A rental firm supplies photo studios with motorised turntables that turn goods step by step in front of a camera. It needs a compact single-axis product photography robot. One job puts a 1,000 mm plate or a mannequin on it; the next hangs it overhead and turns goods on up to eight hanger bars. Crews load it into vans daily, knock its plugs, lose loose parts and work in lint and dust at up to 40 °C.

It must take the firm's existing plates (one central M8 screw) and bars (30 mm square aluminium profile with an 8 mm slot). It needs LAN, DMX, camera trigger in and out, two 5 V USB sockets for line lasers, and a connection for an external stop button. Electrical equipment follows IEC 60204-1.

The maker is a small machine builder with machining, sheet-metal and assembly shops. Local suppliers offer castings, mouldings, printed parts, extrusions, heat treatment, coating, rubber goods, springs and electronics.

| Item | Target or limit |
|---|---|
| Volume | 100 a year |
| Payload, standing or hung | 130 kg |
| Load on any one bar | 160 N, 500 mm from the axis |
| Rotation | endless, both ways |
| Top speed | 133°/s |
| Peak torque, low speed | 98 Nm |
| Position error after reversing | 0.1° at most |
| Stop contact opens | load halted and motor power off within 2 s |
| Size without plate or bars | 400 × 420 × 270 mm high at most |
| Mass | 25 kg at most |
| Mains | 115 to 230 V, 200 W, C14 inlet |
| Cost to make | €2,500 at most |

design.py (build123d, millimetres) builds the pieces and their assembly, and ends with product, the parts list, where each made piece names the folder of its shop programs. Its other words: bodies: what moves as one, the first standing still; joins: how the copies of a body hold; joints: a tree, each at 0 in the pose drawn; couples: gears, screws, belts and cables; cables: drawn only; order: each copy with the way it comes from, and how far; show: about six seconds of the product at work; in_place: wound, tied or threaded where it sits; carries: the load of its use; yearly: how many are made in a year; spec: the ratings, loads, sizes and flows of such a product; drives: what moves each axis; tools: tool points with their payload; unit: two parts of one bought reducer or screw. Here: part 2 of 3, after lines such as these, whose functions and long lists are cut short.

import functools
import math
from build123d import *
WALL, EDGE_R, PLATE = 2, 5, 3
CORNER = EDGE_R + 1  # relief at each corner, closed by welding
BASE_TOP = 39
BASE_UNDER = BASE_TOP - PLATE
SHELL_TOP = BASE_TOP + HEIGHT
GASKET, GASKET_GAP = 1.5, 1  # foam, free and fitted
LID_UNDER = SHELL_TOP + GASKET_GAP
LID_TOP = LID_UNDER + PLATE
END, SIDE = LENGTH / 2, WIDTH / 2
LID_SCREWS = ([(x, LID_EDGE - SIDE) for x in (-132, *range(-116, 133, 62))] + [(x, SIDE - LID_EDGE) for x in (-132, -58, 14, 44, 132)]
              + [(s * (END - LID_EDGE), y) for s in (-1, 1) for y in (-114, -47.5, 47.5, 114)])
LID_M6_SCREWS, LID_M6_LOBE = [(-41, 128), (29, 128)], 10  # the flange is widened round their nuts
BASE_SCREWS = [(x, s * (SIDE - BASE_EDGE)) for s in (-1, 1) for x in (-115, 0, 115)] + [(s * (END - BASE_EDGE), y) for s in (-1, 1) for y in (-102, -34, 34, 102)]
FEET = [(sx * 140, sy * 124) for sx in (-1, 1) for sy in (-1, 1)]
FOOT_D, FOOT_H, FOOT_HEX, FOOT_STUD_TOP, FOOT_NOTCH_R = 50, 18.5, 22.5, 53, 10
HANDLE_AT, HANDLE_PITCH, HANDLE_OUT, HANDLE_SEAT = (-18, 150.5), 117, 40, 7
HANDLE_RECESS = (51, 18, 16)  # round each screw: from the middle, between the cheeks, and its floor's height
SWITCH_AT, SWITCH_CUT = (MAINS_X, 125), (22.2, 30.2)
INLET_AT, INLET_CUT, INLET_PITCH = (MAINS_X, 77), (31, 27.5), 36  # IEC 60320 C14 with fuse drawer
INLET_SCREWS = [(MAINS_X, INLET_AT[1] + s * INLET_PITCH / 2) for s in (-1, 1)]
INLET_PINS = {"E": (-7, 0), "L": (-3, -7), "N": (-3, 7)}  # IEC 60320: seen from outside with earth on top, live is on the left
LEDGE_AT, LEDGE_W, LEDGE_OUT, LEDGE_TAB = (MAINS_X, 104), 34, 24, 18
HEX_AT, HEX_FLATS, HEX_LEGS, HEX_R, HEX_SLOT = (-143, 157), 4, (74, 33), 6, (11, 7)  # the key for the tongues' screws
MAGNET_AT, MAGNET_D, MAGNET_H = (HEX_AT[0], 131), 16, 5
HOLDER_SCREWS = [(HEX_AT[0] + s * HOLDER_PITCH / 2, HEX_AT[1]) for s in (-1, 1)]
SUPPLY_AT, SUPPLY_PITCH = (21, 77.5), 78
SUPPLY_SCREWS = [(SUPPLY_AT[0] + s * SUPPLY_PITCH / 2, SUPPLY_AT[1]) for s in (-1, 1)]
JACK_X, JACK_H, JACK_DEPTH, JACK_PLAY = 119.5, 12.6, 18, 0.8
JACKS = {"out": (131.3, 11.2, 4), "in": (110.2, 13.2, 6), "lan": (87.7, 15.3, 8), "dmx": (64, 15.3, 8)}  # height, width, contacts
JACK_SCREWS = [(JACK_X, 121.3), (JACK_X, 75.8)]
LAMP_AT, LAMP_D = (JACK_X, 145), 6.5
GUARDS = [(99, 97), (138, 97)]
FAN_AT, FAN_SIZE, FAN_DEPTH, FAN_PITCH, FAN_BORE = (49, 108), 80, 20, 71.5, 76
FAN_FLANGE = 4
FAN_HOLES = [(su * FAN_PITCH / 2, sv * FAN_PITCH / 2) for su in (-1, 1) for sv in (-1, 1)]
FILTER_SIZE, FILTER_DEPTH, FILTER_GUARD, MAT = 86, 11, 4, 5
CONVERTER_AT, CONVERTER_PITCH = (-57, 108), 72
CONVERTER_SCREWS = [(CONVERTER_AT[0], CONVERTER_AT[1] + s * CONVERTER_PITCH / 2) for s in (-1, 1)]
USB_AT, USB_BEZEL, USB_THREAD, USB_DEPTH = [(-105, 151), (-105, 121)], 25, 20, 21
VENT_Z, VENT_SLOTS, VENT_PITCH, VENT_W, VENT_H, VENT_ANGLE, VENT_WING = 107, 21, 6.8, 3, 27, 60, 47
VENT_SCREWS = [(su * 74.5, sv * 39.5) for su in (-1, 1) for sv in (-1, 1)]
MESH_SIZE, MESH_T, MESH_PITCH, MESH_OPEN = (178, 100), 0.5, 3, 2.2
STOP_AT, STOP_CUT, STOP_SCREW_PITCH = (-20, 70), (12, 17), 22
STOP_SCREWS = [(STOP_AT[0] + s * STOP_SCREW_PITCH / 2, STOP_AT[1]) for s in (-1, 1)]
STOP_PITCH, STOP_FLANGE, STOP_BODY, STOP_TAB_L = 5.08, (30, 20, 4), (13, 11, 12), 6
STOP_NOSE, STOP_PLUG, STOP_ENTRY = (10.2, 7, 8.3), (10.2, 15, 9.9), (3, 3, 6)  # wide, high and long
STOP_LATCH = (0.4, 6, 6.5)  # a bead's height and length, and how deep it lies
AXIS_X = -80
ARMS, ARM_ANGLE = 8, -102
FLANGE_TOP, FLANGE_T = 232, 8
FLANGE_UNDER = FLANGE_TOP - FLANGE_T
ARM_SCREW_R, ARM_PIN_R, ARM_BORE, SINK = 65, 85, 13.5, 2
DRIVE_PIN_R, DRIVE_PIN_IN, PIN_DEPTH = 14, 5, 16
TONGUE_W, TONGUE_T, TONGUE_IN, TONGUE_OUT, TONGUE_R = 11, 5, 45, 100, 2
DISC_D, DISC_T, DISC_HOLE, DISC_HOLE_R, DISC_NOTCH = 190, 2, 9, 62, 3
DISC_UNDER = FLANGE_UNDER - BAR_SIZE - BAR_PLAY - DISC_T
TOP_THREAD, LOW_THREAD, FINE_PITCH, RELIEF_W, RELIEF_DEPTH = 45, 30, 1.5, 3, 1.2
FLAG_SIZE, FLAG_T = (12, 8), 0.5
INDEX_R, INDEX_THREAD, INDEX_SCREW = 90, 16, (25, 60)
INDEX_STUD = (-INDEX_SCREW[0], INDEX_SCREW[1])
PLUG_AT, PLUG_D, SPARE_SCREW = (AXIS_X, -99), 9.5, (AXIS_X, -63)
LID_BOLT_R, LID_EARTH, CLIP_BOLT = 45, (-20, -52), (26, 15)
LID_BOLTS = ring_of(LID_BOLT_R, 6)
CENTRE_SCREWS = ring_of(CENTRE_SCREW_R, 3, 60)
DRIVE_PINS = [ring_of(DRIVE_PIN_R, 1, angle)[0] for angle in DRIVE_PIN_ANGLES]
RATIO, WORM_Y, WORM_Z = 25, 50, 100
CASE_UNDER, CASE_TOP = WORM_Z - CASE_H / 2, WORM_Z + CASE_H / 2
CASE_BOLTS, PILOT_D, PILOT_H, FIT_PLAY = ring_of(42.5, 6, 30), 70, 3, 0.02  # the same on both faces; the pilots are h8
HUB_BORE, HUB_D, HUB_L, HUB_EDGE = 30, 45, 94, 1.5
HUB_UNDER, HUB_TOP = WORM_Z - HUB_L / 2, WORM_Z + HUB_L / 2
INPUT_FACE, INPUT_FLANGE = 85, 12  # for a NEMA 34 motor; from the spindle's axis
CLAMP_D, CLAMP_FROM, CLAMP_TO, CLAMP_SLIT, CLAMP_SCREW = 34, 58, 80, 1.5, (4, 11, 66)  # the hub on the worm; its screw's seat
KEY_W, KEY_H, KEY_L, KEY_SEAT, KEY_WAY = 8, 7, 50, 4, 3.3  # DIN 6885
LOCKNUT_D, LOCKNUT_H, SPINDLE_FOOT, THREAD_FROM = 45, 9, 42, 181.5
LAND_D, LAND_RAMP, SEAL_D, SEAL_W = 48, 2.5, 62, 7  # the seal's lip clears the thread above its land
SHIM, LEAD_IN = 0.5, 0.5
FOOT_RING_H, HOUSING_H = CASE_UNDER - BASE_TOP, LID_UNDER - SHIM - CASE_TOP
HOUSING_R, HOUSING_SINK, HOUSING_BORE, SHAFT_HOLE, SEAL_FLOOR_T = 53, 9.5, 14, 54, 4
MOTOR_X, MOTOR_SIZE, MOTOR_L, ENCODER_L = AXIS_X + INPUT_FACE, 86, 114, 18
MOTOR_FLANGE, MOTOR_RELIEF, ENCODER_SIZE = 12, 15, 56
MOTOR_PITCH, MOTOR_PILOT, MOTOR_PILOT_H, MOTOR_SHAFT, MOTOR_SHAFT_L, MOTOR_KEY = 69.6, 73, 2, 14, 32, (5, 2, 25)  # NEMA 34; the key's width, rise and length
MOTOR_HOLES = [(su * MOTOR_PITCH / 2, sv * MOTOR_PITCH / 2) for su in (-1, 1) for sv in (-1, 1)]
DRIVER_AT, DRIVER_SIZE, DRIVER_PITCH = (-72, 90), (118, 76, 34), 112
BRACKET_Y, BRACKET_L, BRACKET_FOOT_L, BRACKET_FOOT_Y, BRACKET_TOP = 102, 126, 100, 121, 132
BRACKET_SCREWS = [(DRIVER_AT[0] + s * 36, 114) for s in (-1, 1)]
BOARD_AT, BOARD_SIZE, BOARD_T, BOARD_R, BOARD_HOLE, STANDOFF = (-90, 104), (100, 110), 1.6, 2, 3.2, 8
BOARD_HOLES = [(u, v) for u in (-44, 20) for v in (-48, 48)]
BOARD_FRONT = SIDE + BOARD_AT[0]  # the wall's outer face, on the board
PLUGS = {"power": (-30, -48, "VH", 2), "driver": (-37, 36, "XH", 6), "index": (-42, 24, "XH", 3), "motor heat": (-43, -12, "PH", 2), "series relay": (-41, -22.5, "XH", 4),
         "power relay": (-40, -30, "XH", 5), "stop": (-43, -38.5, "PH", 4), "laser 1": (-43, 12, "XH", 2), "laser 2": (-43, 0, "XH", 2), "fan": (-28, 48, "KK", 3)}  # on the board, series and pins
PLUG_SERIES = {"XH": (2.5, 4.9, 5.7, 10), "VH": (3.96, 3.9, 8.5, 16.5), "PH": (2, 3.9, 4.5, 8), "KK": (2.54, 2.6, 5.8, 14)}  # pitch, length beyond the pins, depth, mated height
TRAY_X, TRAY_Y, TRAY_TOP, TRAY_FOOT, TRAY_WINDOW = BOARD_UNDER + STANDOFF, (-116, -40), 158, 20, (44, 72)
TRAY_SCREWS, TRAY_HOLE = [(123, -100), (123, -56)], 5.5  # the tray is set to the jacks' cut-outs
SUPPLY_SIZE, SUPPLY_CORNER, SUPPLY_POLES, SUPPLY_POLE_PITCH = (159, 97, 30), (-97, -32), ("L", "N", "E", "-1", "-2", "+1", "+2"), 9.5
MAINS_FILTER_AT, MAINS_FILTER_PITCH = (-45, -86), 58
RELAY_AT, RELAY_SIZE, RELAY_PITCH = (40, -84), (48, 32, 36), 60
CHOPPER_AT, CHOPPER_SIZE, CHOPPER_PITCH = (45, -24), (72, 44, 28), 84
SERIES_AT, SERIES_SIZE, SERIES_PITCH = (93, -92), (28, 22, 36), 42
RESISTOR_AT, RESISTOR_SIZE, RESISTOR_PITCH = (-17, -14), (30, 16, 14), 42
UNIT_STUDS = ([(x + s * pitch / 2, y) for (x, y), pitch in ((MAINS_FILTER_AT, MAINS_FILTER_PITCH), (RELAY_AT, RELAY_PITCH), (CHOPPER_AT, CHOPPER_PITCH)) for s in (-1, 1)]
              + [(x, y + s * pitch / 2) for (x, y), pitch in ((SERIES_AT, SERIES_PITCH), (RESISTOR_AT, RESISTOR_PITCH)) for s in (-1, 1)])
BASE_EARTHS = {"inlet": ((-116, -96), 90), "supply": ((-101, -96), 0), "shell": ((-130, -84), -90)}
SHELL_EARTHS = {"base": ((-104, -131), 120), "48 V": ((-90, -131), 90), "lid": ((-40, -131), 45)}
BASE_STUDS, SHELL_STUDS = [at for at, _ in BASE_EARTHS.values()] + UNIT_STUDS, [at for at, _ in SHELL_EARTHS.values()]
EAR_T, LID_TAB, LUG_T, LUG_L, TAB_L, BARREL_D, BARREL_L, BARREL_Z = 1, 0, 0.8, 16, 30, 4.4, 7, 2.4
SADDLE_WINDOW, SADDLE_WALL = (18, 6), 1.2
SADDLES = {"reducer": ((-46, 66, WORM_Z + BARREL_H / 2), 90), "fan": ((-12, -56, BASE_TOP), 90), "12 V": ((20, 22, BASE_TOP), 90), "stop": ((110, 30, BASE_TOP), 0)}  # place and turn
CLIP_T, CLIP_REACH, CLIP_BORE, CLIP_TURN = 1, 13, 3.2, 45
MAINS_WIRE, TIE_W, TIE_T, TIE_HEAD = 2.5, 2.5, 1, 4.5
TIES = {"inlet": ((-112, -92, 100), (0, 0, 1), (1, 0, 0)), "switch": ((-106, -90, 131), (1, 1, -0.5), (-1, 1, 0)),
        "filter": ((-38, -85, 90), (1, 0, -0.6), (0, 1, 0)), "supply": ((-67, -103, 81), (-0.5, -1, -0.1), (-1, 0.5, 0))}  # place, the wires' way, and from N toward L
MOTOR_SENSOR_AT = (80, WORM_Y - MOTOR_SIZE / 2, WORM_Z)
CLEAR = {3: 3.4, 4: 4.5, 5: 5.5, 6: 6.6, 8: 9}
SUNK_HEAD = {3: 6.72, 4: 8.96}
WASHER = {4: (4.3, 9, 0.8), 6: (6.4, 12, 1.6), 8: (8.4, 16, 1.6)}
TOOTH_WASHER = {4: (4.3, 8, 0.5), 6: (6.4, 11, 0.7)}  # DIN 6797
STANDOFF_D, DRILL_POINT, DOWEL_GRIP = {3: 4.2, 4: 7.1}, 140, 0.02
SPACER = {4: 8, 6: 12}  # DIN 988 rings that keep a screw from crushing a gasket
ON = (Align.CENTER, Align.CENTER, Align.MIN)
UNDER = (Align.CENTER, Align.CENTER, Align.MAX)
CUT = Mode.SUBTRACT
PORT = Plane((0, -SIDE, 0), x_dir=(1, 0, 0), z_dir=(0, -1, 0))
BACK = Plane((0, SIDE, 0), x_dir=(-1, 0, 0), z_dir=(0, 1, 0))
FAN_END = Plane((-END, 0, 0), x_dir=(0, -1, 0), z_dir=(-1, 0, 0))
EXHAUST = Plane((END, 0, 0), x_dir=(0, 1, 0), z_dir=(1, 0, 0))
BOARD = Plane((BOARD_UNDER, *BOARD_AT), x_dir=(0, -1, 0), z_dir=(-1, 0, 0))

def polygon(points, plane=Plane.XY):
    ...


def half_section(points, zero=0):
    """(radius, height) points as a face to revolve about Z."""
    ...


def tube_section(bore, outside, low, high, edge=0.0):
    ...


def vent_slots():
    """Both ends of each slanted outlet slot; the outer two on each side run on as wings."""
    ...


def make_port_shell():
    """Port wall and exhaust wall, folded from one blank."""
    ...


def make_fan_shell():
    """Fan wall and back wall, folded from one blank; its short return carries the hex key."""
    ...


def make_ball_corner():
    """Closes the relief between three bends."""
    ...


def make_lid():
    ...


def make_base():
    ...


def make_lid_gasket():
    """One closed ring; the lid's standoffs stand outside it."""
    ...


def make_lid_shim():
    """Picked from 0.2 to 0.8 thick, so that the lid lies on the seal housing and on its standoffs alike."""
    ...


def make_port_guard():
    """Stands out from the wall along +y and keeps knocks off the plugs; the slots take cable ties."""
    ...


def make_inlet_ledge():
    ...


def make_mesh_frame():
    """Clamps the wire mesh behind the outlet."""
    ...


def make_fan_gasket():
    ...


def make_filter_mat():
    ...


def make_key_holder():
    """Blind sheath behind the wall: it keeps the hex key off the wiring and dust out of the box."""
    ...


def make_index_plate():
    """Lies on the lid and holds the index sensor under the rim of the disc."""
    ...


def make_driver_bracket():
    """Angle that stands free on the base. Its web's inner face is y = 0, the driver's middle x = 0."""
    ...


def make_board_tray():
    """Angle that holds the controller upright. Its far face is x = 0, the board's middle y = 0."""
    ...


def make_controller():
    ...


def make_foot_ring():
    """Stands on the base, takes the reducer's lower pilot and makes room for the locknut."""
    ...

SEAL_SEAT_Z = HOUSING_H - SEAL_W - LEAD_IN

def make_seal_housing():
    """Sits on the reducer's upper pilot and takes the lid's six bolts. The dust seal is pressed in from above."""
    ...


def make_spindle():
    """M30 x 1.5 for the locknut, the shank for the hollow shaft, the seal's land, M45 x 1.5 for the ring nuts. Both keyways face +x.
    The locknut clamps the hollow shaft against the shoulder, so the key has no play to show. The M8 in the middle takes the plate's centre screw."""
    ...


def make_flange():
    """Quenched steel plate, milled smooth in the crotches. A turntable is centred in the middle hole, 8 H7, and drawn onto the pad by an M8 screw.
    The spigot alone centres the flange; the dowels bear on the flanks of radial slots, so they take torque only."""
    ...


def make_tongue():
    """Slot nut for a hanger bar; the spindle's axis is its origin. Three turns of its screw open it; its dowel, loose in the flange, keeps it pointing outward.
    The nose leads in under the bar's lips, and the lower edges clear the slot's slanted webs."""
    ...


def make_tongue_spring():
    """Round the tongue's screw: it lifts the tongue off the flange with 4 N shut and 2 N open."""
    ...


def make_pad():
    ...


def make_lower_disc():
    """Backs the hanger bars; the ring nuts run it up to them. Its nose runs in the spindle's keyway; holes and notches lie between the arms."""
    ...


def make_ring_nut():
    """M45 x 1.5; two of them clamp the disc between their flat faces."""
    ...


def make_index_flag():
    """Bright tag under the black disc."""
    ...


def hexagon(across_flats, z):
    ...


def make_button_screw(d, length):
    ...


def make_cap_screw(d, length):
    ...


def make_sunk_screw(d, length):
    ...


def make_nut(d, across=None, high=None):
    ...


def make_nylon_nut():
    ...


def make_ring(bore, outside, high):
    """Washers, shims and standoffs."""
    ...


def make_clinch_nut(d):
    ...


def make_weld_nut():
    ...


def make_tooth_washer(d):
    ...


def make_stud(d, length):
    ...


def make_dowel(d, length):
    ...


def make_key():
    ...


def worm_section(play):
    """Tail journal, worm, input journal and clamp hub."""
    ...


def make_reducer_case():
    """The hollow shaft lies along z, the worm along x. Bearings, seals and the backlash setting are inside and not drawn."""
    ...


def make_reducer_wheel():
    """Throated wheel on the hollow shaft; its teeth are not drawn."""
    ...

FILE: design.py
def make_reducer_worm():
    """Worm with the slit, keyed hub for the motor's shaft; the slit lies on +y. Its thread is not drawn."""
    depth = MOTOR_SHAFT_L + 1 - (INPUT_FACE - CLAMP_TO)
    with BuildPart() as worm:
        revolve(worm_section(0), Axis.Z)
        with Locations((0, 0, CLAMP_TO)):
            CounterSinkHole(MOTOR_SHAFT / 2, MOTOR_SHAFT / 2 + LEAD_IN, depth, 90)
            Box(MOTOR_KEY[0], MOTOR_SHAFT / 2 + MOTOR_KEY[1] + 0.3, depth, align=(Align.CENTER, Align.MAX, Align.MAX), mode=CUT)
            Box(CLAMP_SLIT, CLAMP_D, CLAMP_TO - CLAMP_FROM, align=(Align.CENTER, Align.MIN, Align.MAX), mode=CUT)
        with Locations((0, 0, CLAMP_FROM)):
            Box(CLAMP_D, CLAMP_D, CLAMP_SLIT, align=(Align.CENTER, Align.MIN, Align.MIN), mode=CUT)
        with Locations(Plane(CLAMP_SCREW, z_dir=(1, 0, 0))):
            Cylinder(4.6, CLAMP_D, align=ON, mode=CUT)
            Hole(CLEAR[5] / 2, CLAMP_SCREW[0])
            Hole(2.5)
    return worm.part


def make_shaft_seal(bore, outside):
    """Its back lies on z = 0; lip and open side face +z. Lip and rim are drawn as they sit."""
    a, b = bore / 2, outside / 2
    with BuildPart() as seal:
        revolve(half_section([(a + 1, 0), (b - 0.6, 0), (b, 0.6), (b, SEAL_W), (b - 1.5, SEAL_W), (b - 1.5, 1.5), (a + 2.2, 1.5), (a + 2.2, 6), (a + 0.8, 6), (a, 5), (a, 4.5), (a + 1, 2)]), Axis.Z)
    return seal.part


def make_locknut():
    with BuildPart() as nut:
        revolve(half_section([(LOW_THREAD / 2, 0), (LOCKNUT_D / 2, 0), (LOCKNUT_D / 2, LOCKNUT_H - 2), (LOCKNUT_D / 2 - 4, LOCKNUT_H), (LOW_THREAD / 2, LOCKNUT_H)]), Axis.Z)
        with PolarLocations(LOCKNUT_D / 2, 4):
            Box(4, 5, 2 * LOCKNUT_H, mode=CUT)
    return nut.part


def rotor_section(play):
    shaft, drum = MOTOR_SHAFT / 2 + play / 10, 25 + play
    return [(0, -MOTOR_L - 10 - play), (shaft, -MOTOR_L - 10 - play), (shaft, 16 - MOTOR_L - play), (drum, 16 - MOTOR_L - play), (drum, play - 16), (shaft, play - 16), (shaft, MOTOR_SHAFT_L), (0, MOTOR_SHAFT_L)]


MOTOR_PLUGS = {"power": (MOTOR_SIZE / 2 + 5, 14 - MOTOR_L), "encoder": (ENCODER_SIZE / 2 + 5, -MOTOR_L - ENCODER_L / 2)}  # over the axis, and along it


def make_motor():
    """Face on z = 0, shaft toward +z, sockets on top (+y) facing -x. Its screws lie in the body's four reliefs."""
    with BuildPart() as motor:
        with BuildSketch() as flange:
            Rectangle(MOTOR_SIZE, MOTOR_SIZE)
            chamfer(flange.vertices(), 3)
            with Locations(*MOTOR_HOLES):
                Circle(3.25, mode=CUT)
        extrude(amount=-MOTOR_FLANGE)
        with BuildSketch(Plane.XY.offset(-MOTOR_FLANGE)):
            Rectangle(MOTOR_SIZE, MOTOR_SIZE)
            with GridLocations(MOTOR_SIZE, MOTOR_SIZE, 2, 2):
                RectangleRounded(2 * MOTOR_RELIEF, 2 * MOTOR_RELIEF, 6, mode=CUT)
        extrude(amount=MOTOR_FLANGE - MOTOR_L)
        with BuildSketch(Plane.XY.offset(-MOTOR_L)):
            RectangleRounded(ENCODER_SIZE, ENCODER_SIZE, 10)
        extrude(amount=-ENCODER_L)
        Cylinder(MOTOR_PILOT / 2, MOTOR_PILOT_H, align=ON)
        with Locations(*[(0, *place) for place in MOTOR_PLUGS.values()]):
            Box(24, 12, 14)
        revolve(half_section(rotor_section(0.3)), Axis.Z, mode=CUT)
    return motor.part


def make_motor_rotor():
    """Its shaft comes with the key in it, on +y."""
    wide, rise, long = MOTOR_KEY
    with BuildPart() as rotor:
        revolve(half_section(rotor_section(0)), Axis.Z)
        with BuildSketch(Plane.XZ):
            with Locations((0, MOTOR_SHAFT_L - 1 - long / 2)):
                SlotOverall(long, wide, rotation=90)
        extrude(amount=-MOTOR_SHAFT / 2 - rise)
    return rotor.part


# ---------------------------------------------------------------- Bought fittings. The wall's outer face is z = 0, outside is +z.

def make_handle():
    """Moulded bridge handle with a faceted grip. Each foot has a counterbore in a recess between two sloping cheeks."""
    start, between, floor = HANDLE_RECESS
    with BuildPart() as handle:
        with BuildSketch(Plane.XZ) as side:
            Polygon((-67.5, 0), (-47.5, 0), (-47.5, 30), (47.5, 30), (47.5, 0), (67.5, 0), (67.5, floor - 2), (49.5, HANDLE_OUT), (-49.5, HANDLE_OUT), (-67.5, floor - 2), align=None)
            fillet([v for v in side.vertices() if v.Y >= 30], 4)
        extrude(amount=14, both=True)
        extrude(polygon([(-13.3, 0), (13.3, 0), (11.8, 37), (3.3, HANDLE_OUT), (-3.3, HANDLE_OUT), (-11.8, 37)], Plane.YZ), 70, both=True, mode=Mode.INTERSECT)
        with BuildSketch():
            with BuildLine():
                ends = [ThreePointArc((s * 66, -14), (s * 67.4, 0), (s * 66, 14)) for s in (-1, 1)]
                for k in (0, 1):
                    Line(ends[0] @ k, ends[1] @ k)
            make_face()
        extrude(amount=HANDLE_OUT, mode=Mode.INTERSECT)
        with BuildSketch(Plane.XY.offset(floor)):
            with GridLocations(2 * (start + between), 0, 2, 1):
                RectangleRounded(2 * between, between, 2)
        extrude(amount=HANDLE_OUT, mode=CUT)
        with Locations(*[(s * HANDLE_PITCH / 2, 0, HANDLE_OUT) for s in (-1, 1)]):
            CounterBoreHole(4.25, 6.9, HANDLE_OUT - HANDLE_SEAT)
    return handle.part


def make_foot_pad():
    with BuildPart() as pad:
        revolve(half_section([(0, 0), (FOOT_D / 2, 0), (FOOT_D / 2, 3.5), (7.5, FOOT_H), (5.5, FOOT_H), (5.5, FOOT_H - 3), (0, FOOT_H - 3)]), Axis.Z)
        fillet([e for e in pad.edges().filter_by(GeomType.CIRCLE) if e.radius > 20], 1.2)
        with Locations((0, 0, FOOT_H - 5)):
            Sphere(5, mode=CUT)
    return pad.part


def make_foot_stud():
    with BuildPart() as stud:
        revolve(half_section([(0, FOOT_H - 3), (3.2, FOOT_H - 3), (3.2, FOOT_HEX), (4, FOOT_HEX), (4, FOOT_STUD_TOP - 0.6), (3.4, FOOT_STUD_TOP), (0, FOOT_STUD_TOP)]), Axis.Z)
        with Locations((0, 0, FOOT_H - 5)):
            Sphere(5)
        with Locations((0, 0, FOOT_HEX)):
            add(make_nut(6, 10.5, 5))
    return stud.part


SWITCH_TABS, SWITCH_DEPTH = {"L in": (-5, -6), "N in": (5, -6), "L out": (-5, 6), "N out": (5, 6)}, 30


def make_switch():
    """Two-pole snap-in rocker switch, drawn off."""
    with BuildPart() as switch:
        with BuildSketch():
            RectangleRounded(26, 33, 3)
        extrude(amount=2)
        chamfer(switch.edges().group_by(Axis.Z)[-1], 0.8)
        Box(22, 30, 21, align=UNDER)
        with Locations((0, 0, 2)):
            Box(19.6, 26.2, 1.5, align=UNDER, mode=CUT)
        extrude(polygon([(-12.6, 0), (12.6, 0), (12.6, 2), (8, 7), (-1, 3.6), (-12.6, 2.4)], Plane.YZ), 9.3, both=True)
        for s in (-1, 1):
            extrude(polygon([(s * 15, -WALL), (s * 15.6, -WALL), (s * 15, -9)], Plane.YZ), 5, both=True)
            with Locations((0, s * 13.6, -0.5)):
                Box(12, 1, 12, align=UNDER, mode=CUT)
        with Locations(*[(u, v, -21) for u, v in SWITCH_TABS.values()]):
            Box(6.3, 0.8, SWITCH_DEPTH - 21, align=UNDER)
    return switch.part


INLET_DEPTH = 32


def make_inlet():
    with BuildPart() as inlet:
        with BuildSketch() as flange:
            Polygon((-16.5, -14.5), (0, -23.5), (16.5, -14.5), (16.5, 14.5), (0, 23.5), (-16.5, 14.5), align=None)
            fillet(flange.vertices(), 4)
        extrude(amount=2.5)
        with BuildSketch():
            RectangleRounded(32.6, 28.6, 3)
        extrude(amount=3.5)
        with BuildSketch():
            RectangleRounded(INLET_CUT[0] - 0.5, INLET_CUT[1] - 0.5, 2)
        extrude(amount=-24)
        extrude(polygon([(3.5, -12.3), (3.5, 12.3), (-8, 12.3), (-13, 7), (-13, -7), (-8, -12.3)], Plane.XY.offset(3.5)), -17, mode=CUT)
        with BuildSketch(Plane.XY.offset(3.5)):  # the gap round the fuse drawer, and its notch
            with Locations((9.8, 0)):
                Rectangle(10, 25)
                Rectangle(9, 24, mode=CUT)
            with Locations((5, 0)):
                Rectangle(4, 5)
        extrude(amount=-2, mode=CUT)
        with Locations(*[(0, s * INLET_PITCH / 2, 2.5) for s in (-1, 1)]):
            CounterSinkHole(CLEAR[3] / 2, SUNK_HEAD[3] / 2, 2.5, 90)
        with Locations(*INLET_PINS.values()):
            Box(4, 2, 2 * INLET_DEPTH, mode=CUT)
    return inlet.part


def make_inlet_pin():
    with BuildPart() as pin:
        Box(4, 2, INLET_DEPTH, align=UNDER)
        chamfer(pin.edges().group_by(Axis.Z)[-1], 0.6)
    return pin.part


def make_hex_key():
    """Its long leg goes into the wall; a flat of the short leg lies on the magnet."""
    out, half = MAGNET_H + HEX_FLATS / 2, HEX_FLATS / 2
    with BuildPart() as key:
        with BuildLine():
            FilletPolyline((0, 0, out + half - HEX_LEGS[0]), (0, 0, out), (0, half - HEX_LEGS[1], out), radius=HEX_R)
        sweep(hexagon(HEX_FLATS, out + half - HEX_LEGS[0]))
    return key.part


def make_pot_magnet():
    with BuildPart() as magnet:
        Cylinder(MAGNET_D / 2, MAGNET_H, align=ON)
        fillet(magnet.edges().filter_by(GeomType.CIRCLE), 0.5)
        with Locations((0, 0, MAGNET_H)):
            CounterSinkHole(CLEAR[3] / 2, SUNK_HEAD[3] / 2, MAGNET_H, 90)
        revolve(tube_section(MAGNET_D - 3.6, MAGNET_D - 3, MAGNET_H - 0.5, MAGNET_H), Axis.Z, mode=CUT)  # the gap between pot and magnet
    return magnet.part


def make_usb_socket():
    with BuildPart() as socket:
        revolve(half_section([(0, -USB_DEPTH), (8, -USB_DEPTH), (8, -10), (USB_THREAD / 2, -10), (USB_THREAD / 2, 0), (USB_BEZEL / 2, 0), (USB_BEZEL / 2, 1.2), (USB_BEZEL / 2 - 1, 2), (0, 2)]), Axis.Z)
        with Locations((0, 0, 2)):
            Box(14.37, 6.97, 10, align=UNDER, mode=CUT)
    return socket.part


def make_usb_shell():
    """USB type A mouth with its tongue."""
    with BuildPart() as shell:
        with Locations((0, 0, 2)):
            Box(14.4, 7, 10, align=UNDER)
            Box(12.5, 5.1, 9, align=UNDER, mode=CUT)
        with Locations((0, -1, 1.5)):
            Box(11.1, 1.8, 9, align=UNDER)
    return shell.part


def make_filter_guard():
    with BuildPart() as guard:
        with BuildSketch():
            RectangleRounded(FILTER_SIZE - 3.4, FILTER_SIZE - 3.4, 4)
            Circle(FAN_BORE / 2, mode=CUT)
            for radius in (32, 24, 16, 8):
                Circle(radius)
                Circle(radius - 1.6, mode=CUT)
            for angle in (0, 90):
                Rectangle(FAN_SIZE, 2, rotation=angle)
        extrude(amount=FILTER_GUARD)
        with PolarLocations(FILTER_SIZE / 2 - 1.7, 4):
            Box(2, 14, 1.6, align=ON, mode=CUT)  # for the cover's barbs
        with Locations(*[(u, v, FILTER_GUARD) for u, v in FAN_HOLES]):
            CounterSinkHole(CLEAR[4] / 2, SUNK_HEAD[4] / 2, FILTER_GUARD, 90)
    return guard.part


def make_filter_cover():
    """Snaps over the guard; its ribs form a pinwheel round a plain boss."""
    inside, face = FILTER_SIZE / 2 - 1.5, FILTER_GUARD + MAT
    with BuildSketch(Plane.XY.offset(face)) as window:
        Rectangle(77, 77)
        chamfer(window.vertices(), 11)
        Circle(13.5, mode=CUT)
        with PolarLocations(0, 4, 45):
            with Locations((14, -14)):
                Rectangle(1.8, 70, align=(Align.CENTER, Align.MIN), mode=CUT)
            with Locations((29.5, -14)):
                Rectangle(1.8, 70, align=(Align.CENTER, Align.MIN), mode=CUT)
    with BuildPart() as cover:
        with BuildSketch():
            RectangleRounded(FILTER_SIZE, FILTER_SIZE, 5.5)
        extrude(amount=FILTER_DEPTH)
        fillet(cover.edges().group_by(Axis.Z)[-1], 1)
        with BuildSketch():
            RectangleRounded(2 * inside, 2 * inside, 4)
        extrude(amount=face, mode=CUT)
        extrude(window.sketch, FILTER_DEPTH, mode=CUT)
        for k in range(4):
            extrude(Rot(0, 0, 90 * k) * polygon([(inside, 0), (inside, 1.5), (inside - 0.7, 1.3)], Plane.XZ), 6, both=True)
    return cover.part


def make_fan():
    """Inlet face on z = 0; it blows toward -z."""
    with BuildPart() as fan:
        with BuildSketch(Plane.XY, Plane.XY.offset(FAN_FLANGE - FAN_DEPTH)):
            RectangleRounded(FAN_SIZE, FAN_SIZE, 4)
            Circle(FAN_BORE / 2, mode=CUT)
            with Locations(*FAN_HOLES):
                Circle(CLEAR[4] / 2, mode=CUT)
        extrude(amount=-FAN_FLANGE)
        revolve(tube_section(FAN_BORE, FAN_SIZE - 1, -FAN_DEPTH, 0), Axis.Z)
        with Locations((0, 0, -FAN_DEPTH)):
            Cylinder(16, FAN_DEPTH - 2, align=ON)
            for angle in (45, 135):
                Box(FAN_SIZE, 3, 2, rotation=(0, 0, angle), align=ON)
        with Locations((0, 0, -9.5)):
            with PolarLocations(24, 7):
                Box(22, 17, 1.2, rotation=(40, 0, 0))
    return fan.part


def make_mesh():
    """Woven wire; its openings are drawn behind the slots only."""
    run = 1 / math.tan(math.radians(VENT_ANGLE))
    behind = lambda u, v: any(low[1] - MESH_PITCH < v < top[1] + MESH_PITCH and abs(u - low[0] + (v - low[1]) * run) < VENT_PITCH / 2 + 0.1 for top, low in vent_slots())
    cells = [(i * MESH_PITCH, j * MESH_PITCH) for i in range(-27, 28) for j in range(-14, 15) if behind(i * MESH_PITCH, j * MESH_PITCH)]
    openings = [Wire.make_rect(MESH_OPEN, MESH_OPEN, Plane((u, v, 0))) for u, v in cells] + [Wire.make_circle(CLEAR[4] / 2, Plane((u, v, 0))) for u, v in VENT_SCREWS]
    with BuildPart() as mesh:
        add(Solid.extrude(Face(Wire.make_rect(*MESH_SIZE), openings), (0, 0, MESH_T)), clean=False)
    return mesh.part


def make_blanking_plug():
    with BuildPart() as plug:
        r = PLUG_D / 2 - 0.15
        revolve(half_section([(0, 0), (r - 0.7, 0), (r - 0.7, -6), (r - 0.2, -6), (r + 0.5, -PLATE - 0.3), (r + 0.5, -PLATE), (r, -PLATE), (r, 0), (5.5, 0), (5.2, 0.6), (0, 0.6)]), Axis.Z)
        for angle in (0, 60, 120):
            Box(2 * PLUG_D, 1.8, 6, rotation=(0, 0, angle), align=UNDER, mode=CUT)
    return plug.part


# ---------------------------------------------------------------- Bought electrics

def supply_pole(name):
    return SUPPLY_CORNER[0] + 6, SUPPLY_POLE_PITCH * SUPPLY_POLES.index(name) - 2.5, -24


def make_power_supply():
    """Its back lies on z = 0, midway between its two M3 holes."""
    length, width, depth = SUPPLY_SIZE
    with BuildPart() as supply:
        with Locations(SUPPLY_CORNER):
            Box(length, width, depth, align=(Align.MIN, Align.MIN, Align.MAX))
            with Locations((0, 0, -6)):
                Box(14, width, depth, align=(Align.MIN, Align.MIN, Align.MAX), mode=CUT)
            with Locations((length / 2 + 7, width / 2, -depth)):
                with GridLocations(9, 28, 14, 3):
                    Box(4, 22, 2, mode=CUT)
        with GridLocations(SUPPLY_PITCH, 0, 2, 1):
            Hole(1.5, 6)
    return supply.part


def make_supply_terminals():
    poles = [supply_pole(name) for name in SUPPLY_POLES]
    with BuildPart() as strip:
        with Locations(*poles):
            Box(11, 8, 18, align=ON)
        with Locations((*poles[len(poles) // 2][:2], -6)):
            Box(11, len(poles) * SUPPLY_POLE_PITCH, 10, align=UNDER)
    return strip.part


def make_terminal_cover():
    """Clips over the supply's terminals: a barrier between each two poles, and a slot for each pole's wires."""
    poles = [supply_pole(name) for name in SUPPLY_POLES]
    with BuildPart() as cover:
        with Locations((*poles[len(poles) // 2][:2], -16)):
            Box(11, len(poles) * SUPPLY_POLE_PITCH + 1.5, 12, align=UNDER)
        with Locations(*poles):
            with Locations((0, 0, -2.5)):
                Box(11, 8, 12, align=ON, mode=CUT)
            Box(9, 5, 12, mode=CUT)
    return cover.part


DRIVER_POLES = {"+": -45, "-": -38, "signal": 0, "encoder": 20, "motor": 40}  # along the box


def make_driver():
    """Its heat sink lies on z = 0; the terminals face +y."""
    length, width, depth = DRIVER_SIZE
    with BuildPart() as driver:
        Box(length, width, 3, align=ON)
        Box(length - 17, width, depth, align=ON)
        with Locations((0, 0, 3)):
            with GridLocations(7, 0, 14, 1):
                Box(4, width, 9, align=ON, mode=CUT)
        with BuildSketch():
            with GridLocations(length, 0, 2, 1):
                SlotCenterToCenter(length - DRIVER_PITCH, CLEAR[4])
        extrude(amount=3, mode=CUT)
    return driver.part


def make_driver_terminals():
    with BuildPart() as strip:
        with Locations((0, DRIVER_SIZE[1] / 2, 14)):
            Box(99, 3, 10, align=(Align.CENTER, Align.MIN, Align.MIN))
            for middle, width in (((DRIVER_POLES["+"] + DRIVER_POLES["-"]) / 2, 15), (DRIVER_POLES["signal"], 20), (DRIVER_POLES["encoder"], 16), (DRIVER_POLES["motor"], 20)):
                with Locations((-middle, 0)):
                    Box(width, 9, 10, align=(Align.CENTER, Align.MIN, Align.MIN))
    return strip.part


CONVERTER_SIZE = (24, 58, 12)


def make_converter():
    with BuildPart() as converter:
        Box(*CONVERTER_SIZE, align=UNDER)
        with BuildSketch():
            SlotCenterToCenter(CONVERTER_PITCH, 12, rotation=90)
            with GridLocations(0, CONVERTER_PITCH, 1, 2):
                Circle(1.5, mode=CUT)
        extrude(amount=-4)
    return converter.part


FILTER_TABS, FILTER_CAN, TAB_H = {"L in": (16, 8), "N in": (16, -8), "L out": (-16, 8), "N out": (-16, -8)}, (46, 32, 23), 9


def eared_can(size, pitch):
    """A unit that stands on two studs."""
    with BuildPart() as can:
        with BuildSketch():
            RectangleRounded(*size[:2], 3)
        extrude(amount=size[2])
        with BuildSketch():
            SlotCenterToCenter(pitch, 12)
            with GridLocations(pitch, 0, 2, 1):
                Circle(CLEAR[4] / 2, mode=CUT)
        extrude(amount=EAR_T)
    return can.part


def make_mains_filter():
    with BuildPart() as can:
        add(eared_can(FILTER_CAN, MAINS_FILTER_PITCH))
    return can.part


RELAY_TABS = {"in": (-16, -8), "out": (-16, 8), "charge in": (0, -8), "charge out": (0, 8), "coil -": (16, -8), "coil +": (16, 8)}
SERIES_TABS = {"in": (-9, 6), "out": (-9, -6), "hold 1": (0, 6), "hold 2": (0, -6), "coil +": (9, 6), "coil -": (9, -6)}
RESISTOR_TABS = {"in": (-10, 0), "out": (10, 0)}


def tabbed_can(size, pitch, tabs, width):
    with BuildPart() as can:
        add(eared_can(size, pitch))
        with Locations(*[(*p, size[2]) for p in tabs.values()]):
            Box(width, 0.8, TAB_H, align=ON)
    return can.part


def make_power_relay():
    with BuildPart() as relay:
        add(tabbed_can(RELAY_SIZE, RELAY_PITCH, RELAY_TABS, 6.3))
    return relay.part


def make_series_relay():
    with BuildPart() as relay:
        add(tabbed_can(SERIES_SIZE, SERIES_PITCH, SERIES_TABS, 4.8))
    return relay.part


def make_precharge_resistor():
    with BuildPart() as resistor:
        add(tabbed_can(RESISTOR_SIZE, RESISTOR_PITCH, RESISTOR_TABS, 6.3))
    return resistor.part


def stop_nose():
    """The plug's nose, with the two beads that latch it in the header."""
    with BuildPart() as nose:
        Box(*STOP_NOSE, align=UNDER)
        with Locations(*[(0, s * STOP_NOSE[1] / 2, -STOP_LATCH[2]) for s in (-1, 1)]):
            Cylinder(*STOP_LATCH[:2], rotation=(0, 90, 0))
    return nose.part


def make_stop_socket():
    """Its flange lies behind the wall, on z = 0, and closes the cut-out."""
    with BuildPart() as socket:
        with BuildSketch():
            RectangleRounded(*STOP_FLANGE[:2], 2)
            with GridLocations(STOP_SCREW_PITCH, 0, 2, 1):
                Circle(1.5, mode=CUT)
        extrude(amount=-STOP_FLANGE[2])
        Box(*STOP_BODY, align=UNDER)
        with GridLocations(STOP_PITCH, 0, 2, 1):
            Box(0.8, 2.8, STOP_BODY[2] + STOP_TAB_L, align=UNDER)
        add(stop_nose(), mode=CUT)
    return socket.part


def make_stop_plug():
    """Two screw terminals for the stop button's lead. They come open, so that nothing turns until a button is wired."""
    with BuildPart() as plug:
        Box(*STOP_PLUG, align=ON)
        add(stop_nose())
        with GridLocations(STOP_PITCH, 0, 2, 1):
            with Locations((0, 0, STOP_PLUG[2])):
                Box(*STOP_ENTRY, align=UNDER, mode=CUT)  # for the lead's wires
            with Locations(Plane((0, STOP_PLUG[1] / 2, 6), z_dir=(0, 1, 0))):
                Cylinder(1.9, 2, align=UNDER, mode=CUT)  # down to the screws' heads
    return plug.part


CHOPPER_POLES = {"in +": (-28, -12), "in -": (-28, -4), "out -": (-28, 4), "out +": (-28, 12)}


def make_brake_chopper():
    """Its resistor lies under the fins."""
    with BuildPart() as chopper:
        add(eared_can(CHOPPER_SIZE, CHOPPER_PITCH))
        with Locations((8, 0, CHOPPER_SIZE[2])):
            with GridLocations(0, 7, 1, 5):
                Box(CHOPPER_SIZE[0] - 16, 4, 10, align=UNDER, mode=CUT)
        with Locations(*[(*p, CHOPPER_SIZE[2]) for p in CHOPPER_POLES.values()]):
            Box(9, 7, TAB_H, align=ON)
    return chopper.part


def make_filter_terminals():
    """Two 6.3 mm tabs in their insulator."""
    with BuildPart() as block:
        Box(10, 24, 2, align=ON)
        with GridLocations(0, 2 * FILTER_TABS["L in"][1], 1, 2):
            Box(6.3, 0.8, TAB_H, align=ON)
    return block.part


def make_earth_lug():
    with BuildPart() as lug:
        with BuildSketch():
            Circle(4.3)
            Rectangle(LUG_L, 4, align=(Align.MIN, Align.CENTER))
            Circle(2.15, mode=CUT)
        extrude(amount=LUG_T)
        with Locations(Plane((LUG_L, 0, BARREL_Z), z_dir=(-1, 0, 0))):
            Cylinder(BARREL_D / 2, BARREL_L, align=ON)
    return lug.part


def make_earth_tab():
    """6.3 mm tab with the locking receptacle on it."""
    with BuildPart() as tab:
        with BuildSketch():
            Circle(5.5)
            Rectangle(TAB_L / 2, 6.3, align=(Align.MIN, Align.CENTER))
            Circle(3.15, mode=CUT)
        extrude(amount=LUG_T)
        with Locations((TAB_L - BARREL_L, 0, BARREL_Z)):
            Box(TAB_L - BARREL_L - 10, 9, 4, align=(Align.MAX, Align.CENTER, Align.CENTER))
        with Locations(Plane((TAB_L, 0, BARREL_Z), z_dir=(-1, 0, 0))):
            Cylinder(BARREL_D / 2, BARREL_L, align=ON)
    return tab.part


INDEX_L = 32


def make_index_sensor():
    with BuildPart() as sensor:
        revolve(half_section([(0, -INDEX_L), (6.5, -INDEX_L), (6.5, -18), (INDEX_THREAD / 2, -18), (INDEX_THREAD / 2, 0), (9.8, 0), (9.8, 0.6), (7, 0.6), (7, 0), (0, 0)]), Axis.Z)
    return sensor.part


@functools.cache
def make_cable_saddle():
    """The cables run along y."""
    with BuildPart() as saddle:
        Box(SADDLE_WINDOW[0] + 8, 12, SADDLE_WALL, align=ON)
        Box(SADDLE_WINDOW[0] + 2 * SADDLE_WALL, 8, SADDLE_WINDOW[1] + 2 * SADDLE_WALL, align=ON)
        with Locations((0, 0, SADDLE_WALL)):
            Box(SADDLE_WINDOW[0], 8, SADDLE_WINDOW[1], align=ON, mode=CUT)
    return saddle.part


def make_cable_clip():
    """P-clip; the cable runs along y."""
    with BuildPart() as clip:
        with BuildSketch():
            Circle(7)
            Rectangle(CLIP_REACH, 12, align=(Align.MIN, Align.CENTER))
            Circle(4.2, mode=CUT)
        extrude(amount=CLIP_T)
        with BuildSketch(Plane.XZ):
            with Locations((CLIP_REACH, CLIP_BORE / 2 + CLIP_T + 0.2)):
                Circle(CLIP_BORE / 2 + CLIP_T)
                Circle(CLIP_BORE / 2, mode=CUT)
        extrude(amount=6, both=True)
    return clip.part


def make_cable_tie():
    """Drawn tight round two mains wires, which run along z."""
    with BuildPart() as tie:
        with BuildSketch():
            SlotCenterToCenter(MAINS_WIRE, MAINS_WIRE + 2 * TIE_T)
            SlotCenterToCenter(MAINS_WIRE, MAINS_WIRE, mode=CUT)
        extrude(amount=TIE_W / 2, both=True)
        with Locations((0, (MAINS_WIRE + TIE_T + TIE_HEAD) / 2)):
            Box(TIE_HEAD, TIE_HEAD, TIE_HEAD)
    return tie.part


def make_thermistor():
    with BuildPart() as probe:
        Box(12, 6, 4, align=ON)
    return probe.part


@functools.cache
def make_jack(width, contacts):
    """Modular jack to IEC 60603-7, latch toward the board. It stands on z = 0; its mouth is the plane x = 0."""
    plug = {4: 7.8, 6: 9.9, 8: 11.9}[contacts]
    with BuildPart() as jack:
        Box(JACK_DEPTH, width, JACK_H, align=(Align.MAX, Align.CENTER, Align.MIN))
        with BuildSketch(Plane.YZ):
            for across, low, high in ((plug, 4, 6.9), (6.2, 2.4, 2), (4.1, 1, 2)):
                with Locations((0, low)):
                    Rectangle(across, high, align=(Align.CENTER, Align.MIN))
        extrude(amount=-14, mode=CUT)
        for k in range(contacts):
            extrude(polygon([(-1, 11), (-1, 10.3), (-13, 7.5), (-13, 8.2)], Plane.XZ.offset((k - (contacts - 1) / 2) * 1.02)), 0.22, both=True)
    return jack.part


def make_lamp_holder():
    with BuildPart() as holder:
        with Locations((-3, 0)):
            Box(7, 7, JACK_H / 2 + 3.5, align=(Align.MAX, Align.CENTER, Align.MIN))
        with Locations(Plane((0.5, 0, JACK_H / 2), z_dir=(-1, 0, 0))):
            Cylinder(LAMP_D / 2, 4, align=ON)
            Cylinder(1.6, 3, align=ON, mode=CUT)
    return holder.part


def make_lamp():
    with BuildPart() as lamp:
        with Locations(Plane((-2.5, 0, JACK_H / 2), z_dir=(1, 0, 0))):
            Cylinder(1.6, 4.6, align=ON)
        fillet(lamp.edges().sort_by(Axis.X)[-1], 1.4)
    return lamp.part


def make_wall_block():
    """Soldered to the board; a screw through the wall takes the push of the plugs."""
    with BuildPart() as block:
        with Locations((-WALL, 0)):
            Box(7, 6, 10, align=(Align.MAX, Align.CENTER, Align.MIN))
        with Locations(Plane((0, 0, JACK_H / 2), z_dir=(1, 0, 0))):
            Hole(1.5)
    return block.part

def make_plug(name):
    """A header with its keyed plug in it."""
    pitch, beyond, deep, high = PLUG_SERIES[PLUGS[name][2]]
    width = (PLUGS[name][3] - 1) * pitch
    with BuildPart() as plug:
        with Locations((0, -0.5)):
            Box(width + beyond, deep, 0.7 * high, align=ON)
        Box(width + beyond - 1.7, deep - 1.7, high, align=ON)
        with GridLocations(width, 0, 2, 1):
            Box(0.8, deep - 0.3, high, align=ON)
    return plug.part


# ---------------------------------------------------------------- Places

FLIP = Rot(180, 0, 0)
AXIS = Pos(AXIS_X, 0, 0)
TURNING = AXIS * Rot(0, 0, ARM_ANGLE)
WORM = Plane((AXIS_X, WORM_Y, WORM_Z), x_dir=(0, 0, 1), z_dir=(1, 0, 0)).location
MOTOR = Plane((MOTOR_X, WORM_Y, WORM_Z), x_dir=(0, -1, 0), z_dir=(-1, 0, 0)).location
DRIVER = Plane((DRIVER_AT[0], BRACKET_Y + WALL, DRIVER_AT[1]), x_dir=(-1, 0, 0), z_dir=(0, 1, 0)).location
SUPPLY = PORT * Pos(*SUPPLY_AT, -WALL)
CONVERTER = FAN_END * Pos(*CONVERTER_AT, -WALL)
FAN = FAN_END * Pos(*FAN_AT, -WALL - GASKET_GAP)
MAINS_FILTER, RELAY, CHOPPER = (Pos(*at, BASE_TOP) for at in (MAINS_FILTER_AT, RELAY_AT, CHOPPER_AT))
SERIES, RESISTOR = (Pos(*at, BASE_TOP) * Rot(0, 0, 90) for at in (SERIES_AT, RESISTOR_AT))
STOP = BACK * Pos(*STOP_AT, -WALL)
INDEX = AXIS * Pos(0, INDEX_R, LID_TOP + WALL)
MOTOR_SENSOR = Plane(MOTOR_SENSOR_AT, x_dir=(1, 0, 0), z_dir=(0, -1, 0)).location
BASE_LUGS = {name: Pos(*at, BASE_TOP) * Rot(0, 0, turn) for name, (at, turn) in BASE_EARTHS.items()}
SHELL_LUGS = {name: Pos(*at, SHELL_TOP - WALL) * Rot(0, 0, turn) * FLIP for name, (at, turn) in SHELL_EARTHS.items()}
LID_TAB_PLACE = Pos(*LID_EARTH, LID_UNDER) * Rot(0, 0, LID_TAB) * FLIP
CLIP = Pos(*CLIP_BOLT, LID_UNDER) * Rot(0, 0, CLIP_TURN) * FLIP
TIE_PLACES = {name: Plane(at, x_dir=across, z_dir=way).location for name, (at, way, across) in TIES.items()}


def at_wall(height):
    """On the controller."""
    return BOARD * Pos(BOARD_FRONT, height - BOARD_AT[1], BOARD_T)


def on_board(name):
    return BOARD * Pos(*PLUGS[name][:2], BOARD_T)


def up(point, z):
    return Pos(*point, z)


def down(point, z):
    return Pos(*point, z) * FLIP


if __name__ == "__main__":
    ball_corner, guard, tongue, tongue_spring, ring_nut = make_ball_corner(), make_port_guard(), make_tongue(), make_tongue_spring(), make_ring_nut()
    handle, foot_pad, foot_stud, inlet_pin = make_handle(), make_foot_pad(), make_foot_stud(), make_inlet_pin()
    usb_socket, usb_shell, wall_block, laser_plug = make_usb_socket(), make_usb_shell(), make_wall_block(), make_plug("laser 1")
    filter_terminals, earth_lug, cable_tie = make_filter_terminals(), make_earth_lug(), make_cable_tie()
    corner_places = [Pos(sx * (END - CORNER - 1), sy * (SIDE - CORNER - 1), z) * Rot(0, 0, 90 * k) * turn for k, (sx, sy) in enumerate(((1, 1), (-1, 1), (-1, -1), (1, -1)))
                     for z, turn in ((SHELL_TOP - CORNER - 1, Rot(0, 0, 0)), (BASE_TOP + CORNER + 1, Rot(0, 90, 0)))]
    handle_places = [PORT * Pos(*HANDLE_AT), BACK * Pos(-HANDLE_AT[0], HANDLE_AT[1])]
    handle_holes = [place * Pos(s * HANDLE_PITCH / 2, 0) for place in handle_places for s in (-1, 1)]
    arm_places = [TURNING * Rot(0, 0, k * 360 / ARMS) for k in range(ARMS)]
    vent = EXHAUST * Pos(0, VENT_Z)
    lug_places = [*BASE_LUGS.values(), *SHELL_LUGS.values()]

    assembly = Compound(children=[
        Pos(0, 0, BASE_UNDER) * make_base(),  # Base-1
        Pos(0, 0, 0) * make_port_shell(),  # Port shell-1
        Pos(0, 0, 0) * make_fan_shell(),  # Fan shell-1
        *[place * ball_corner for place in corner_places],  # Ball corner
        *[PORT * Pos(x - WALL / 2, z) * Rot(0, 90, 90) * guard for x, z in GUARDS],  # Port guard
        PORT * Pos(LEDGE_AT[0], LEDGE_AT[1] + PLATE / 2) * Rot(90, 0, 0) * make_inlet_ledge(),  # Inlet ledge-1
        *[up(p, SHELL_TOP - WALL) * make_ring(4, STANDOFF_D[4], WALL + GASKET_GAP) for p in LID_SCREWS],  # Lid standoff
        *[up(p, BASE_TOP + WALL) * make_clinch_nut(4) for p in BASE_SCREWS + BRACKET_SCREWS + TRAY_SCREWS],  # Base nut
        *[down(p, BASE_UNDER) * make_sunk_screw(4, 8) for p in BASE_SCREWS + BRACKET_SCREWS],  # Base screw
        *[down(p, BASE_UNDER) * make_ring(*WASHER[4]) for p in TRAY_SCREWS],  # Tray washer
        *[down(p, BASE_UNDER - WASHER[4][2]) * make_button_screw(4, 8) for p in TRAY_SCREWS],  # Tray screw
        *[up(p, 0) * foot_pad for p in FEET],  # Foot pad
        *[up(p, 0) * foot_stud for p in FEET],  # Foot stud
        *[up(p, BASE_TOP) * make_weld_nut() for p in FEET],  # Foot nut
        *[place * handle for place in handle_places],  # Handle
        *[place * Pos(0, 0, HANDLE_SEAT) * make_cap_screw(8, 16) for place in handle_holes],  # Handle screw
        *[place * down((0, 0), -WALL) * make_weld_nut() for place in handle_holes],  # Handle nut

        Pos(0, 0, SHELL_TOP + (GASKET_GAP - GASKET) / 2) * make_lid_gasket(),  # Lid gasket-1
        *[up(p, SHELL_TOP) * make_ring(6, SPACER[6], GASKET_GAP) for p in LID_M6_SCREWS],  # Lid spacer
        AXIS * Pos(0, 0, LID_UNDER - SHIM) * make_lid_shim(),  # Lid shim-1
        Pos(0, 0, LID_UNDER) * make_lid(),  # Lid-1
        *[up(p, LID_TOP) * make_button_screw(4, 8) for p in LID_SCREWS],  # Lid screw
        *[down(p, SHELL_TOP - WALL) * make_clinch_nut(6) for p in LID_M6_SCREWS],  # Rim nut
        *[up(p, LID_TOP) * make_button_screw(6, 12) for p in LID_M6_SCREWS],  # Rim screw
        *[AXIS * up(p, LID_TOP) * make_button_screw(8, 16) for p in LID_BOLTS],  # Lid bolt
        up(SPARE_SCREW, LID_TOP) * make_button_screw(8, 12),  # Blanking screw-1
        down(SPARE_SCREW, LID_UNDER) * make_nut(8),  # Blanking nut-1
        up(PLUG_AT, LID_TOP) * make_blanking_plug(),  # Blanking plug-1
        up(CLIP_BOLT, LID_TOP) * make_ring(*WASHER[8]),  # Clip washer-1
        up(CLIP_BOLT, LID_TOP + WASHER[8][2]) * make_button_screw(8, 16),  # Clip bolt-1
        CLIP * make_cable_clip(),  # Cable clip-1
        CLIP * Pos(0, 0, CLIP_T) * make_nut(8),  # Clip nut-1
        AXIS * Pos(0, 0, LID_TOP) * make_index_plate(),  # Index plate-1
        AXIS * up(INDEX_SCREW, LID_TOP + WALL) * make_button_screw(5, 8),  # Index plate screw-1
        AXIS * down(INDEX_SCREW, LID_UNDER) * make_clinch_nut(5),  # Index plate nut-1
        INDEX * make_index_sensor(),  # Index sensor-1
        INDEX * down((0, 0), -WALL) * make_nut(INDEX_THREAD, 19, 5),  # Index sensor nut-1

        AXIS * Pos(0, 0, BASE_TOP) * make_foot_ring(),  # Foot ring-1
        *[AXIS * down(p, BASE_UNDER) * make_button_screw(8, 35) for p in CASE_BOLTS],  # Case bolt
        AXIS * Pos(0, 0, WORM_Z) * make_reducer_case(),  # Reducer case-1
        TURNING * Pos(0, 0, WORM_Z) * make_reducer_wheel(),  # Reducer wheel-1
        WORM * make_reducer_worm(),  # Reducer worm-1
        WORM * Pos(*CLAMP_SCREW) * Rot(0, 90, 0) * make_cap_screw(5, 12),  # Clamp screw-1
        AXIS * Pos(0, 0, CASE_TOP) * make_seal_housing(),  # Seal housing-1
        *[AXIS * up(p, CASE_TOP + HOUSING_H - HOUSING_SINK) * make_cap_screw(8, 35) for p in CASE_BOLTS],  # Housing screw
        AXIS * down((0, 0), CASE_TOP + SEAL_SEAT_Z + SEAL_W) * make_shaft_seal(LAND_D, SEAL_D),  # Spindle seal-1
        TURNING * Pos(0, 0, SPINDLE_FOOT) * make_spindle(),  # Spindle-1
        TURNING * Pos(HUB_BORE / 2 - KEY_SEAT, 0, WORM_Z) * Rot(0, 90, 0) * make_key(),  # Key-1
        TURNING * Pos(0, 0, HUB_UNDER - LOCKNUT_H) * make_locknut(),  # Locknut-1
        MOTOR * make_motor(),  # Motor-1
        WORM * Pos(0, 0, INPUT_FACE) * FLIP * make_motor_rotor(),  # Motor rotor-1
        *[MOTOR * down(p, -MOTOR_FLANGE) * make_cap_screw(6, 25) for p in MOTOR_HOLES],  # Motor screw
        MOTOR_SENSOR * make_thermistor(),  # Motor thermistor-1
        *[Pos(*at) * Rot(0, 0, turn) * make_cable_saddle() for at, turn in SADDLES.values()],  # Cable saddle

        AXIS * Rot(0, 0, 90) * down((0, 0), DISC_UNDER) * ring_nut,  # Ring nut-1
        TURNING * Pos(0, 0, DISC_UNDER) * make_lower_disc(),  # Lower disc-1
        AXIS * Pos(0, INDEX_R - 1, DISC_UNDER - FLAG_T) * make_index_flag(),  # Index flag-1
        AXIS * Rot(0, 0, 90) * Pos(0, 0, DISC_UNDER + DISC_T) * ring_nut,  # Ring nut-2
        TURNING * Pos(0, 0, FLANGE_UNDER) * make_flange(),  # Flange-1
        *[TURNING * up(p, FLANGE_UNDER + DRIVE_PIN_IN - PIN_DEPTH) * make_dowel(6, PIN_DEPTH) for p in DRIVE_PINS],  # Drive dowel
        *[TURNING * up(p, FLANGE_TOP - SINK) * make_button_screw(8, 20) for p in CENTRE_SCREWS],  # Flange screw
        *[place * Pos(0, 0, FLANGE_UNDER - TONGUE_T) * tongue for place in arm_places],  # Tongue
        *[place * Pos(ARM_SCREW_R, 0, FLANGE_TOP - SINK) * make_button_screw(6, 14) for place in arm_places],  # Tongue screw
        *[place * Pos(ARM_PIN_R, 0, FLANGE_UNDER - TONGUE_T) * make_dowel(6, 12) for place in arm_places],  # Tongue dowel
        *[place * Pos(ARM_SCREW_R, 0, FLANGE_UNDER) * tongue_spring for place in arm_places],  # Tongue spring
        TURNING * Pos(0, 0, FLANGE_TOP) * make_pad(),  # Pad-1

        FAN * Pos(0, 0, (GASKET_GAP - GASKET) / 2) * make_fan_gasket(),  # Fan gasket-1
        FAN * make_fan(),  # Fan-1
        FAN_END * Pos(*FAN_AT) * make_filter_guard(),  # Filter guard-1
        *[FAN_END * Pos(*FAN_AT) * up(p, FILTER_GUARD) * make_sunk_screw(4, 20) for p in FAN_HOLES],  # Fan screw
        *[FAN * Pos(*p) * make_ring(4, SPACER[4], GASKET_GAP) for p in FAN_HOLES],  # Fan spacer
        *[FAN * down(p, -FAN_FLANGE) * make_nylon_nut() for p in FAN_HOLES],  # Fan nut
        FAN_END * up(FAN_AT, FILTER_GUARD) * make_filter_mat(),  # Filter mat-1
        FAN_END * Pos(*FAN_AT) * make_filter_cover(),  # Filter cover-1
        vent * Pos(0, 0, -WALL - MESH_T) * make_mesh(),  # Outlet mesh-1
        vent * Pos(0, 0, -2 * WALL - MESH_T) * make_mesh_frame(),  # Mesh frame-1
        *[vent * Pos(*p) * make_button_screw(4, 8) for p in VENT_SCREWS],  # Mesh screw
        *[vent * down(p, -2 * WALL - MESH_T) * make_clinch_nut(4) for p in VENT_SCREWS],  # Mesh nut

        PORT * Pos(*INLET_AT) * make_inlet(),  # Mains inlet-1
        *[PORT * Pos(*INLET_AT) * Pos(*p) * inlet_pin for p in INLET_PINS.values()],  # Inlet pin
        *[PORT * up(p, 2.5) * make_sunk_screw(3, 8) for p in INLET_SCREWS],  # Inlet screw
        *[PORT * down(p, -WALL) * make_nut(3) for p in INLET_SCREWS],  # Inlet nut
        PORT * Pos(*SWITCH_AT) * make_switch(),  # Mains switch-1
        MAINS_FILTER * make_mains_filter(),  # Mains filter-1
        *[MAINS_FILTER * Pos(FILTER_TABS[side][0], 0, FILTER_CAN[2]) * filter_terminals for side in ("L in", "L out")],  # Filter terminals
        SUPPLY * make_power_supply(),  # Power supply-1
        SUPPLY * make_supply_terminals(),  # Supply terminals-1
        SUPPLY * make_terminal_cover(),  # Terminal cover-1
        *[place * cable_tie for place in TIE_PLACES.values()],  # Mains tie
        RELAY * make_power_relay(),  # Power relay-1
        SERIES * make_series_relay(),  # Series relay-1
        RESISTOR * make_precharge_resistor(),  # Precharge resistor-1
        STOP * make_stop_socket(),  # Stop socket-1
        STOP * make_stop_plug(),  # Stop plug-1
        *[BACK * Pos(*p) * make_button_screw(3, 6) for p in STOP_SCREWS],  # Stop socket screw
        CHOPPER * make_brake_chopper(),  # Brake chopper-1
        CONVERTER * make_converter(),  # Converter-1
        *[place * make_sunk_screw(3, 6) for place in [PORT * Pos(*p) for p in SUPPLY_SCREWS] + [FAN_END * Pos(*p) for p in CONVERTER_SCREWS]],  # Wall screw
        *[place * make_stud(4, 12) for place in [AXIS * down(INDEX_STUD, LID_TOP + WALL)] + [down(p, SHELL_TOP) for p in SHELL_STUDS] + [up(p, BASE_UNDER) for p in BASE_STUDS]],  # Stud
        *[place * make_nut(4) for place in [AXIS * down(INDEX_STUD, LID_UNDER)] + [up(p, BASE_TOP + EAR_T) for p in UNIT_STUDS]],  # Stud nut
        *[place * earth_lug for place in lug_places],  # Earth lug
        *[place * Pos(0, 0, LUG_T) * make_tooth_washer(4) for place in lug_places],  # Earth lock washer
        *[place * Pos(0, 0, LUG_T + TOOTH_WASHER[4][2]) * make_nut(4) for place in lug_places],  # Earth nut
        up(LID_EARTH, LID_TOP) * make_ring(*WASHER[6]),  # Lid earth washer-1
        up(LID_EARTH, LID_TOP + WASHER[6][2]) * make_button_screw(6, 14),  # Lid earth screw-1
        LID_TAB_PLACE * make_earth_tab(),  # Lid earth tab-1
        down(LID_EARTH, LID_UNDER - LUG_T) * make_tooth_washer(6),  # Lid lock washer-1
        down(LID_EARTH, LID_UNDER - LUG_T - TOOTH_WASHER[6][2]) * make_nut(6),  # Lid earth nut-1
        PORT * Pos(*MAGNET_AT) * make_pot_magnet(),  # Key magnet-1
        PORT * up(MAGNET_AT, MAGNET_H) * make_sunk_screw(3, 12),  # Magnet screw-1
        PORT * down(MAGNET_AT, -WALL) * make_nut(3),  # Magnet nut-1
        PORT * up(HEX_AT, -WALL) * make_key_holder(),  # Key holder-1
        *[PORT * Pos(*p) * make_sunk_screw(3, 8) for p in HOLDER_SCREWS],  # Holder screw
        PORT * Pos(*HEX_AT) * make_hex_key(),  # Hex key-1
        *[EXHAUST * Pos(*p) * usb_socket for p in USB_AT],  # USB socket
        *[EXHAUST * Pos(*p) * usb_shell for p in USB_AT],  # USB shell
        *[EXHAUST * down(p, -WALL) * make_nut(USB_THREAD, 24, 4) for p in USB_AT],  # USB nut

        Pos(DRIVER_AT[0], BRACKET_Y, BASE_TOP) * make_driver_bracket(),  # Driver bracket-1
        DRIVER * make_driver(),  # Motor driver-1
        DRIVER * make_driver_terminals(),  # Driver terminals-1
        *[DRIVER * down((s * DRIVER_PITCH / 2, 0), -WALL) * make_clinch_nut(4) for s in (-1, 1)],  # Driver nut
        *[DRIVER * Pos(s * DRIVER_PITCH / 2, 0, 3) * make_button_screw(4, 8) for s in (-1, 1)],  # Driver screw
        Pos(TRAY_X, BOARD_AT[0], BASE_TOP) * make_board_tray(),  # Board tray-1
        *[BOARD * up(p, -STANDOFF) * make_ring(3, STANDOFF_D[3], STANDOFF) for p in BOARD_HOLES],  # Standoff
        BOARD.location * make_controller(),  # Controller-1
        *[place * make_button_screw(3, 6) for place in [BOARD * up(p, BOARD_T) for p in BOARD_HOLES] + [PORT * Pos(*p) for p in JACK_SCREWS]],  # Board screw
        *[at_wall(z) * wall_block for _, z in JACK_SCREWS],  # Wall block
        at_wall(JACKS["out"][0]) * make_jack(*JACKS["out"][1:]),  # Trigger out jack-1
        at_wall(JACKS["in"][0]) * make_jack(*JACKS["in"][1:]),  # Trigger in jack-1
        *[at_wall(JACKS[name][0]) * make_jack(*JACKS[name][1:]) for name in ("lan", "dmx")],  # RJ45 jack
        at_wall(LAMP_AT[1]) * make_lamp_holder(),  # Lamp holder-1
        at_wall(LAMP_AT[1]) * make_lamp(),  # Lamp-1
        on_board("power") * make_plug("power"),  # Power plug-1
        on_board("fan") * make_plug("fan"),  # Fan plug-1
        on_board("motor heat") * make_plug("motor heat"),  # Thermistor plug-1
        *[on_board(name) * laser_plug for name in ("laser 1", "laser 2")],  # Laser plug
        on_board("index") * make_plug("index"),  # Index plug-1
        on_board("series relay") * make_plug("series relay"),  # Relay plug-1
        on_board("power relay") * make_plug("power relay"),  # Power relay plug-1
        on_board("stop") * make_plug("stop"),  # Stop lead plug-1
        on_board("driver") * make_plug("driver"),  # Driver plug-1
    ])
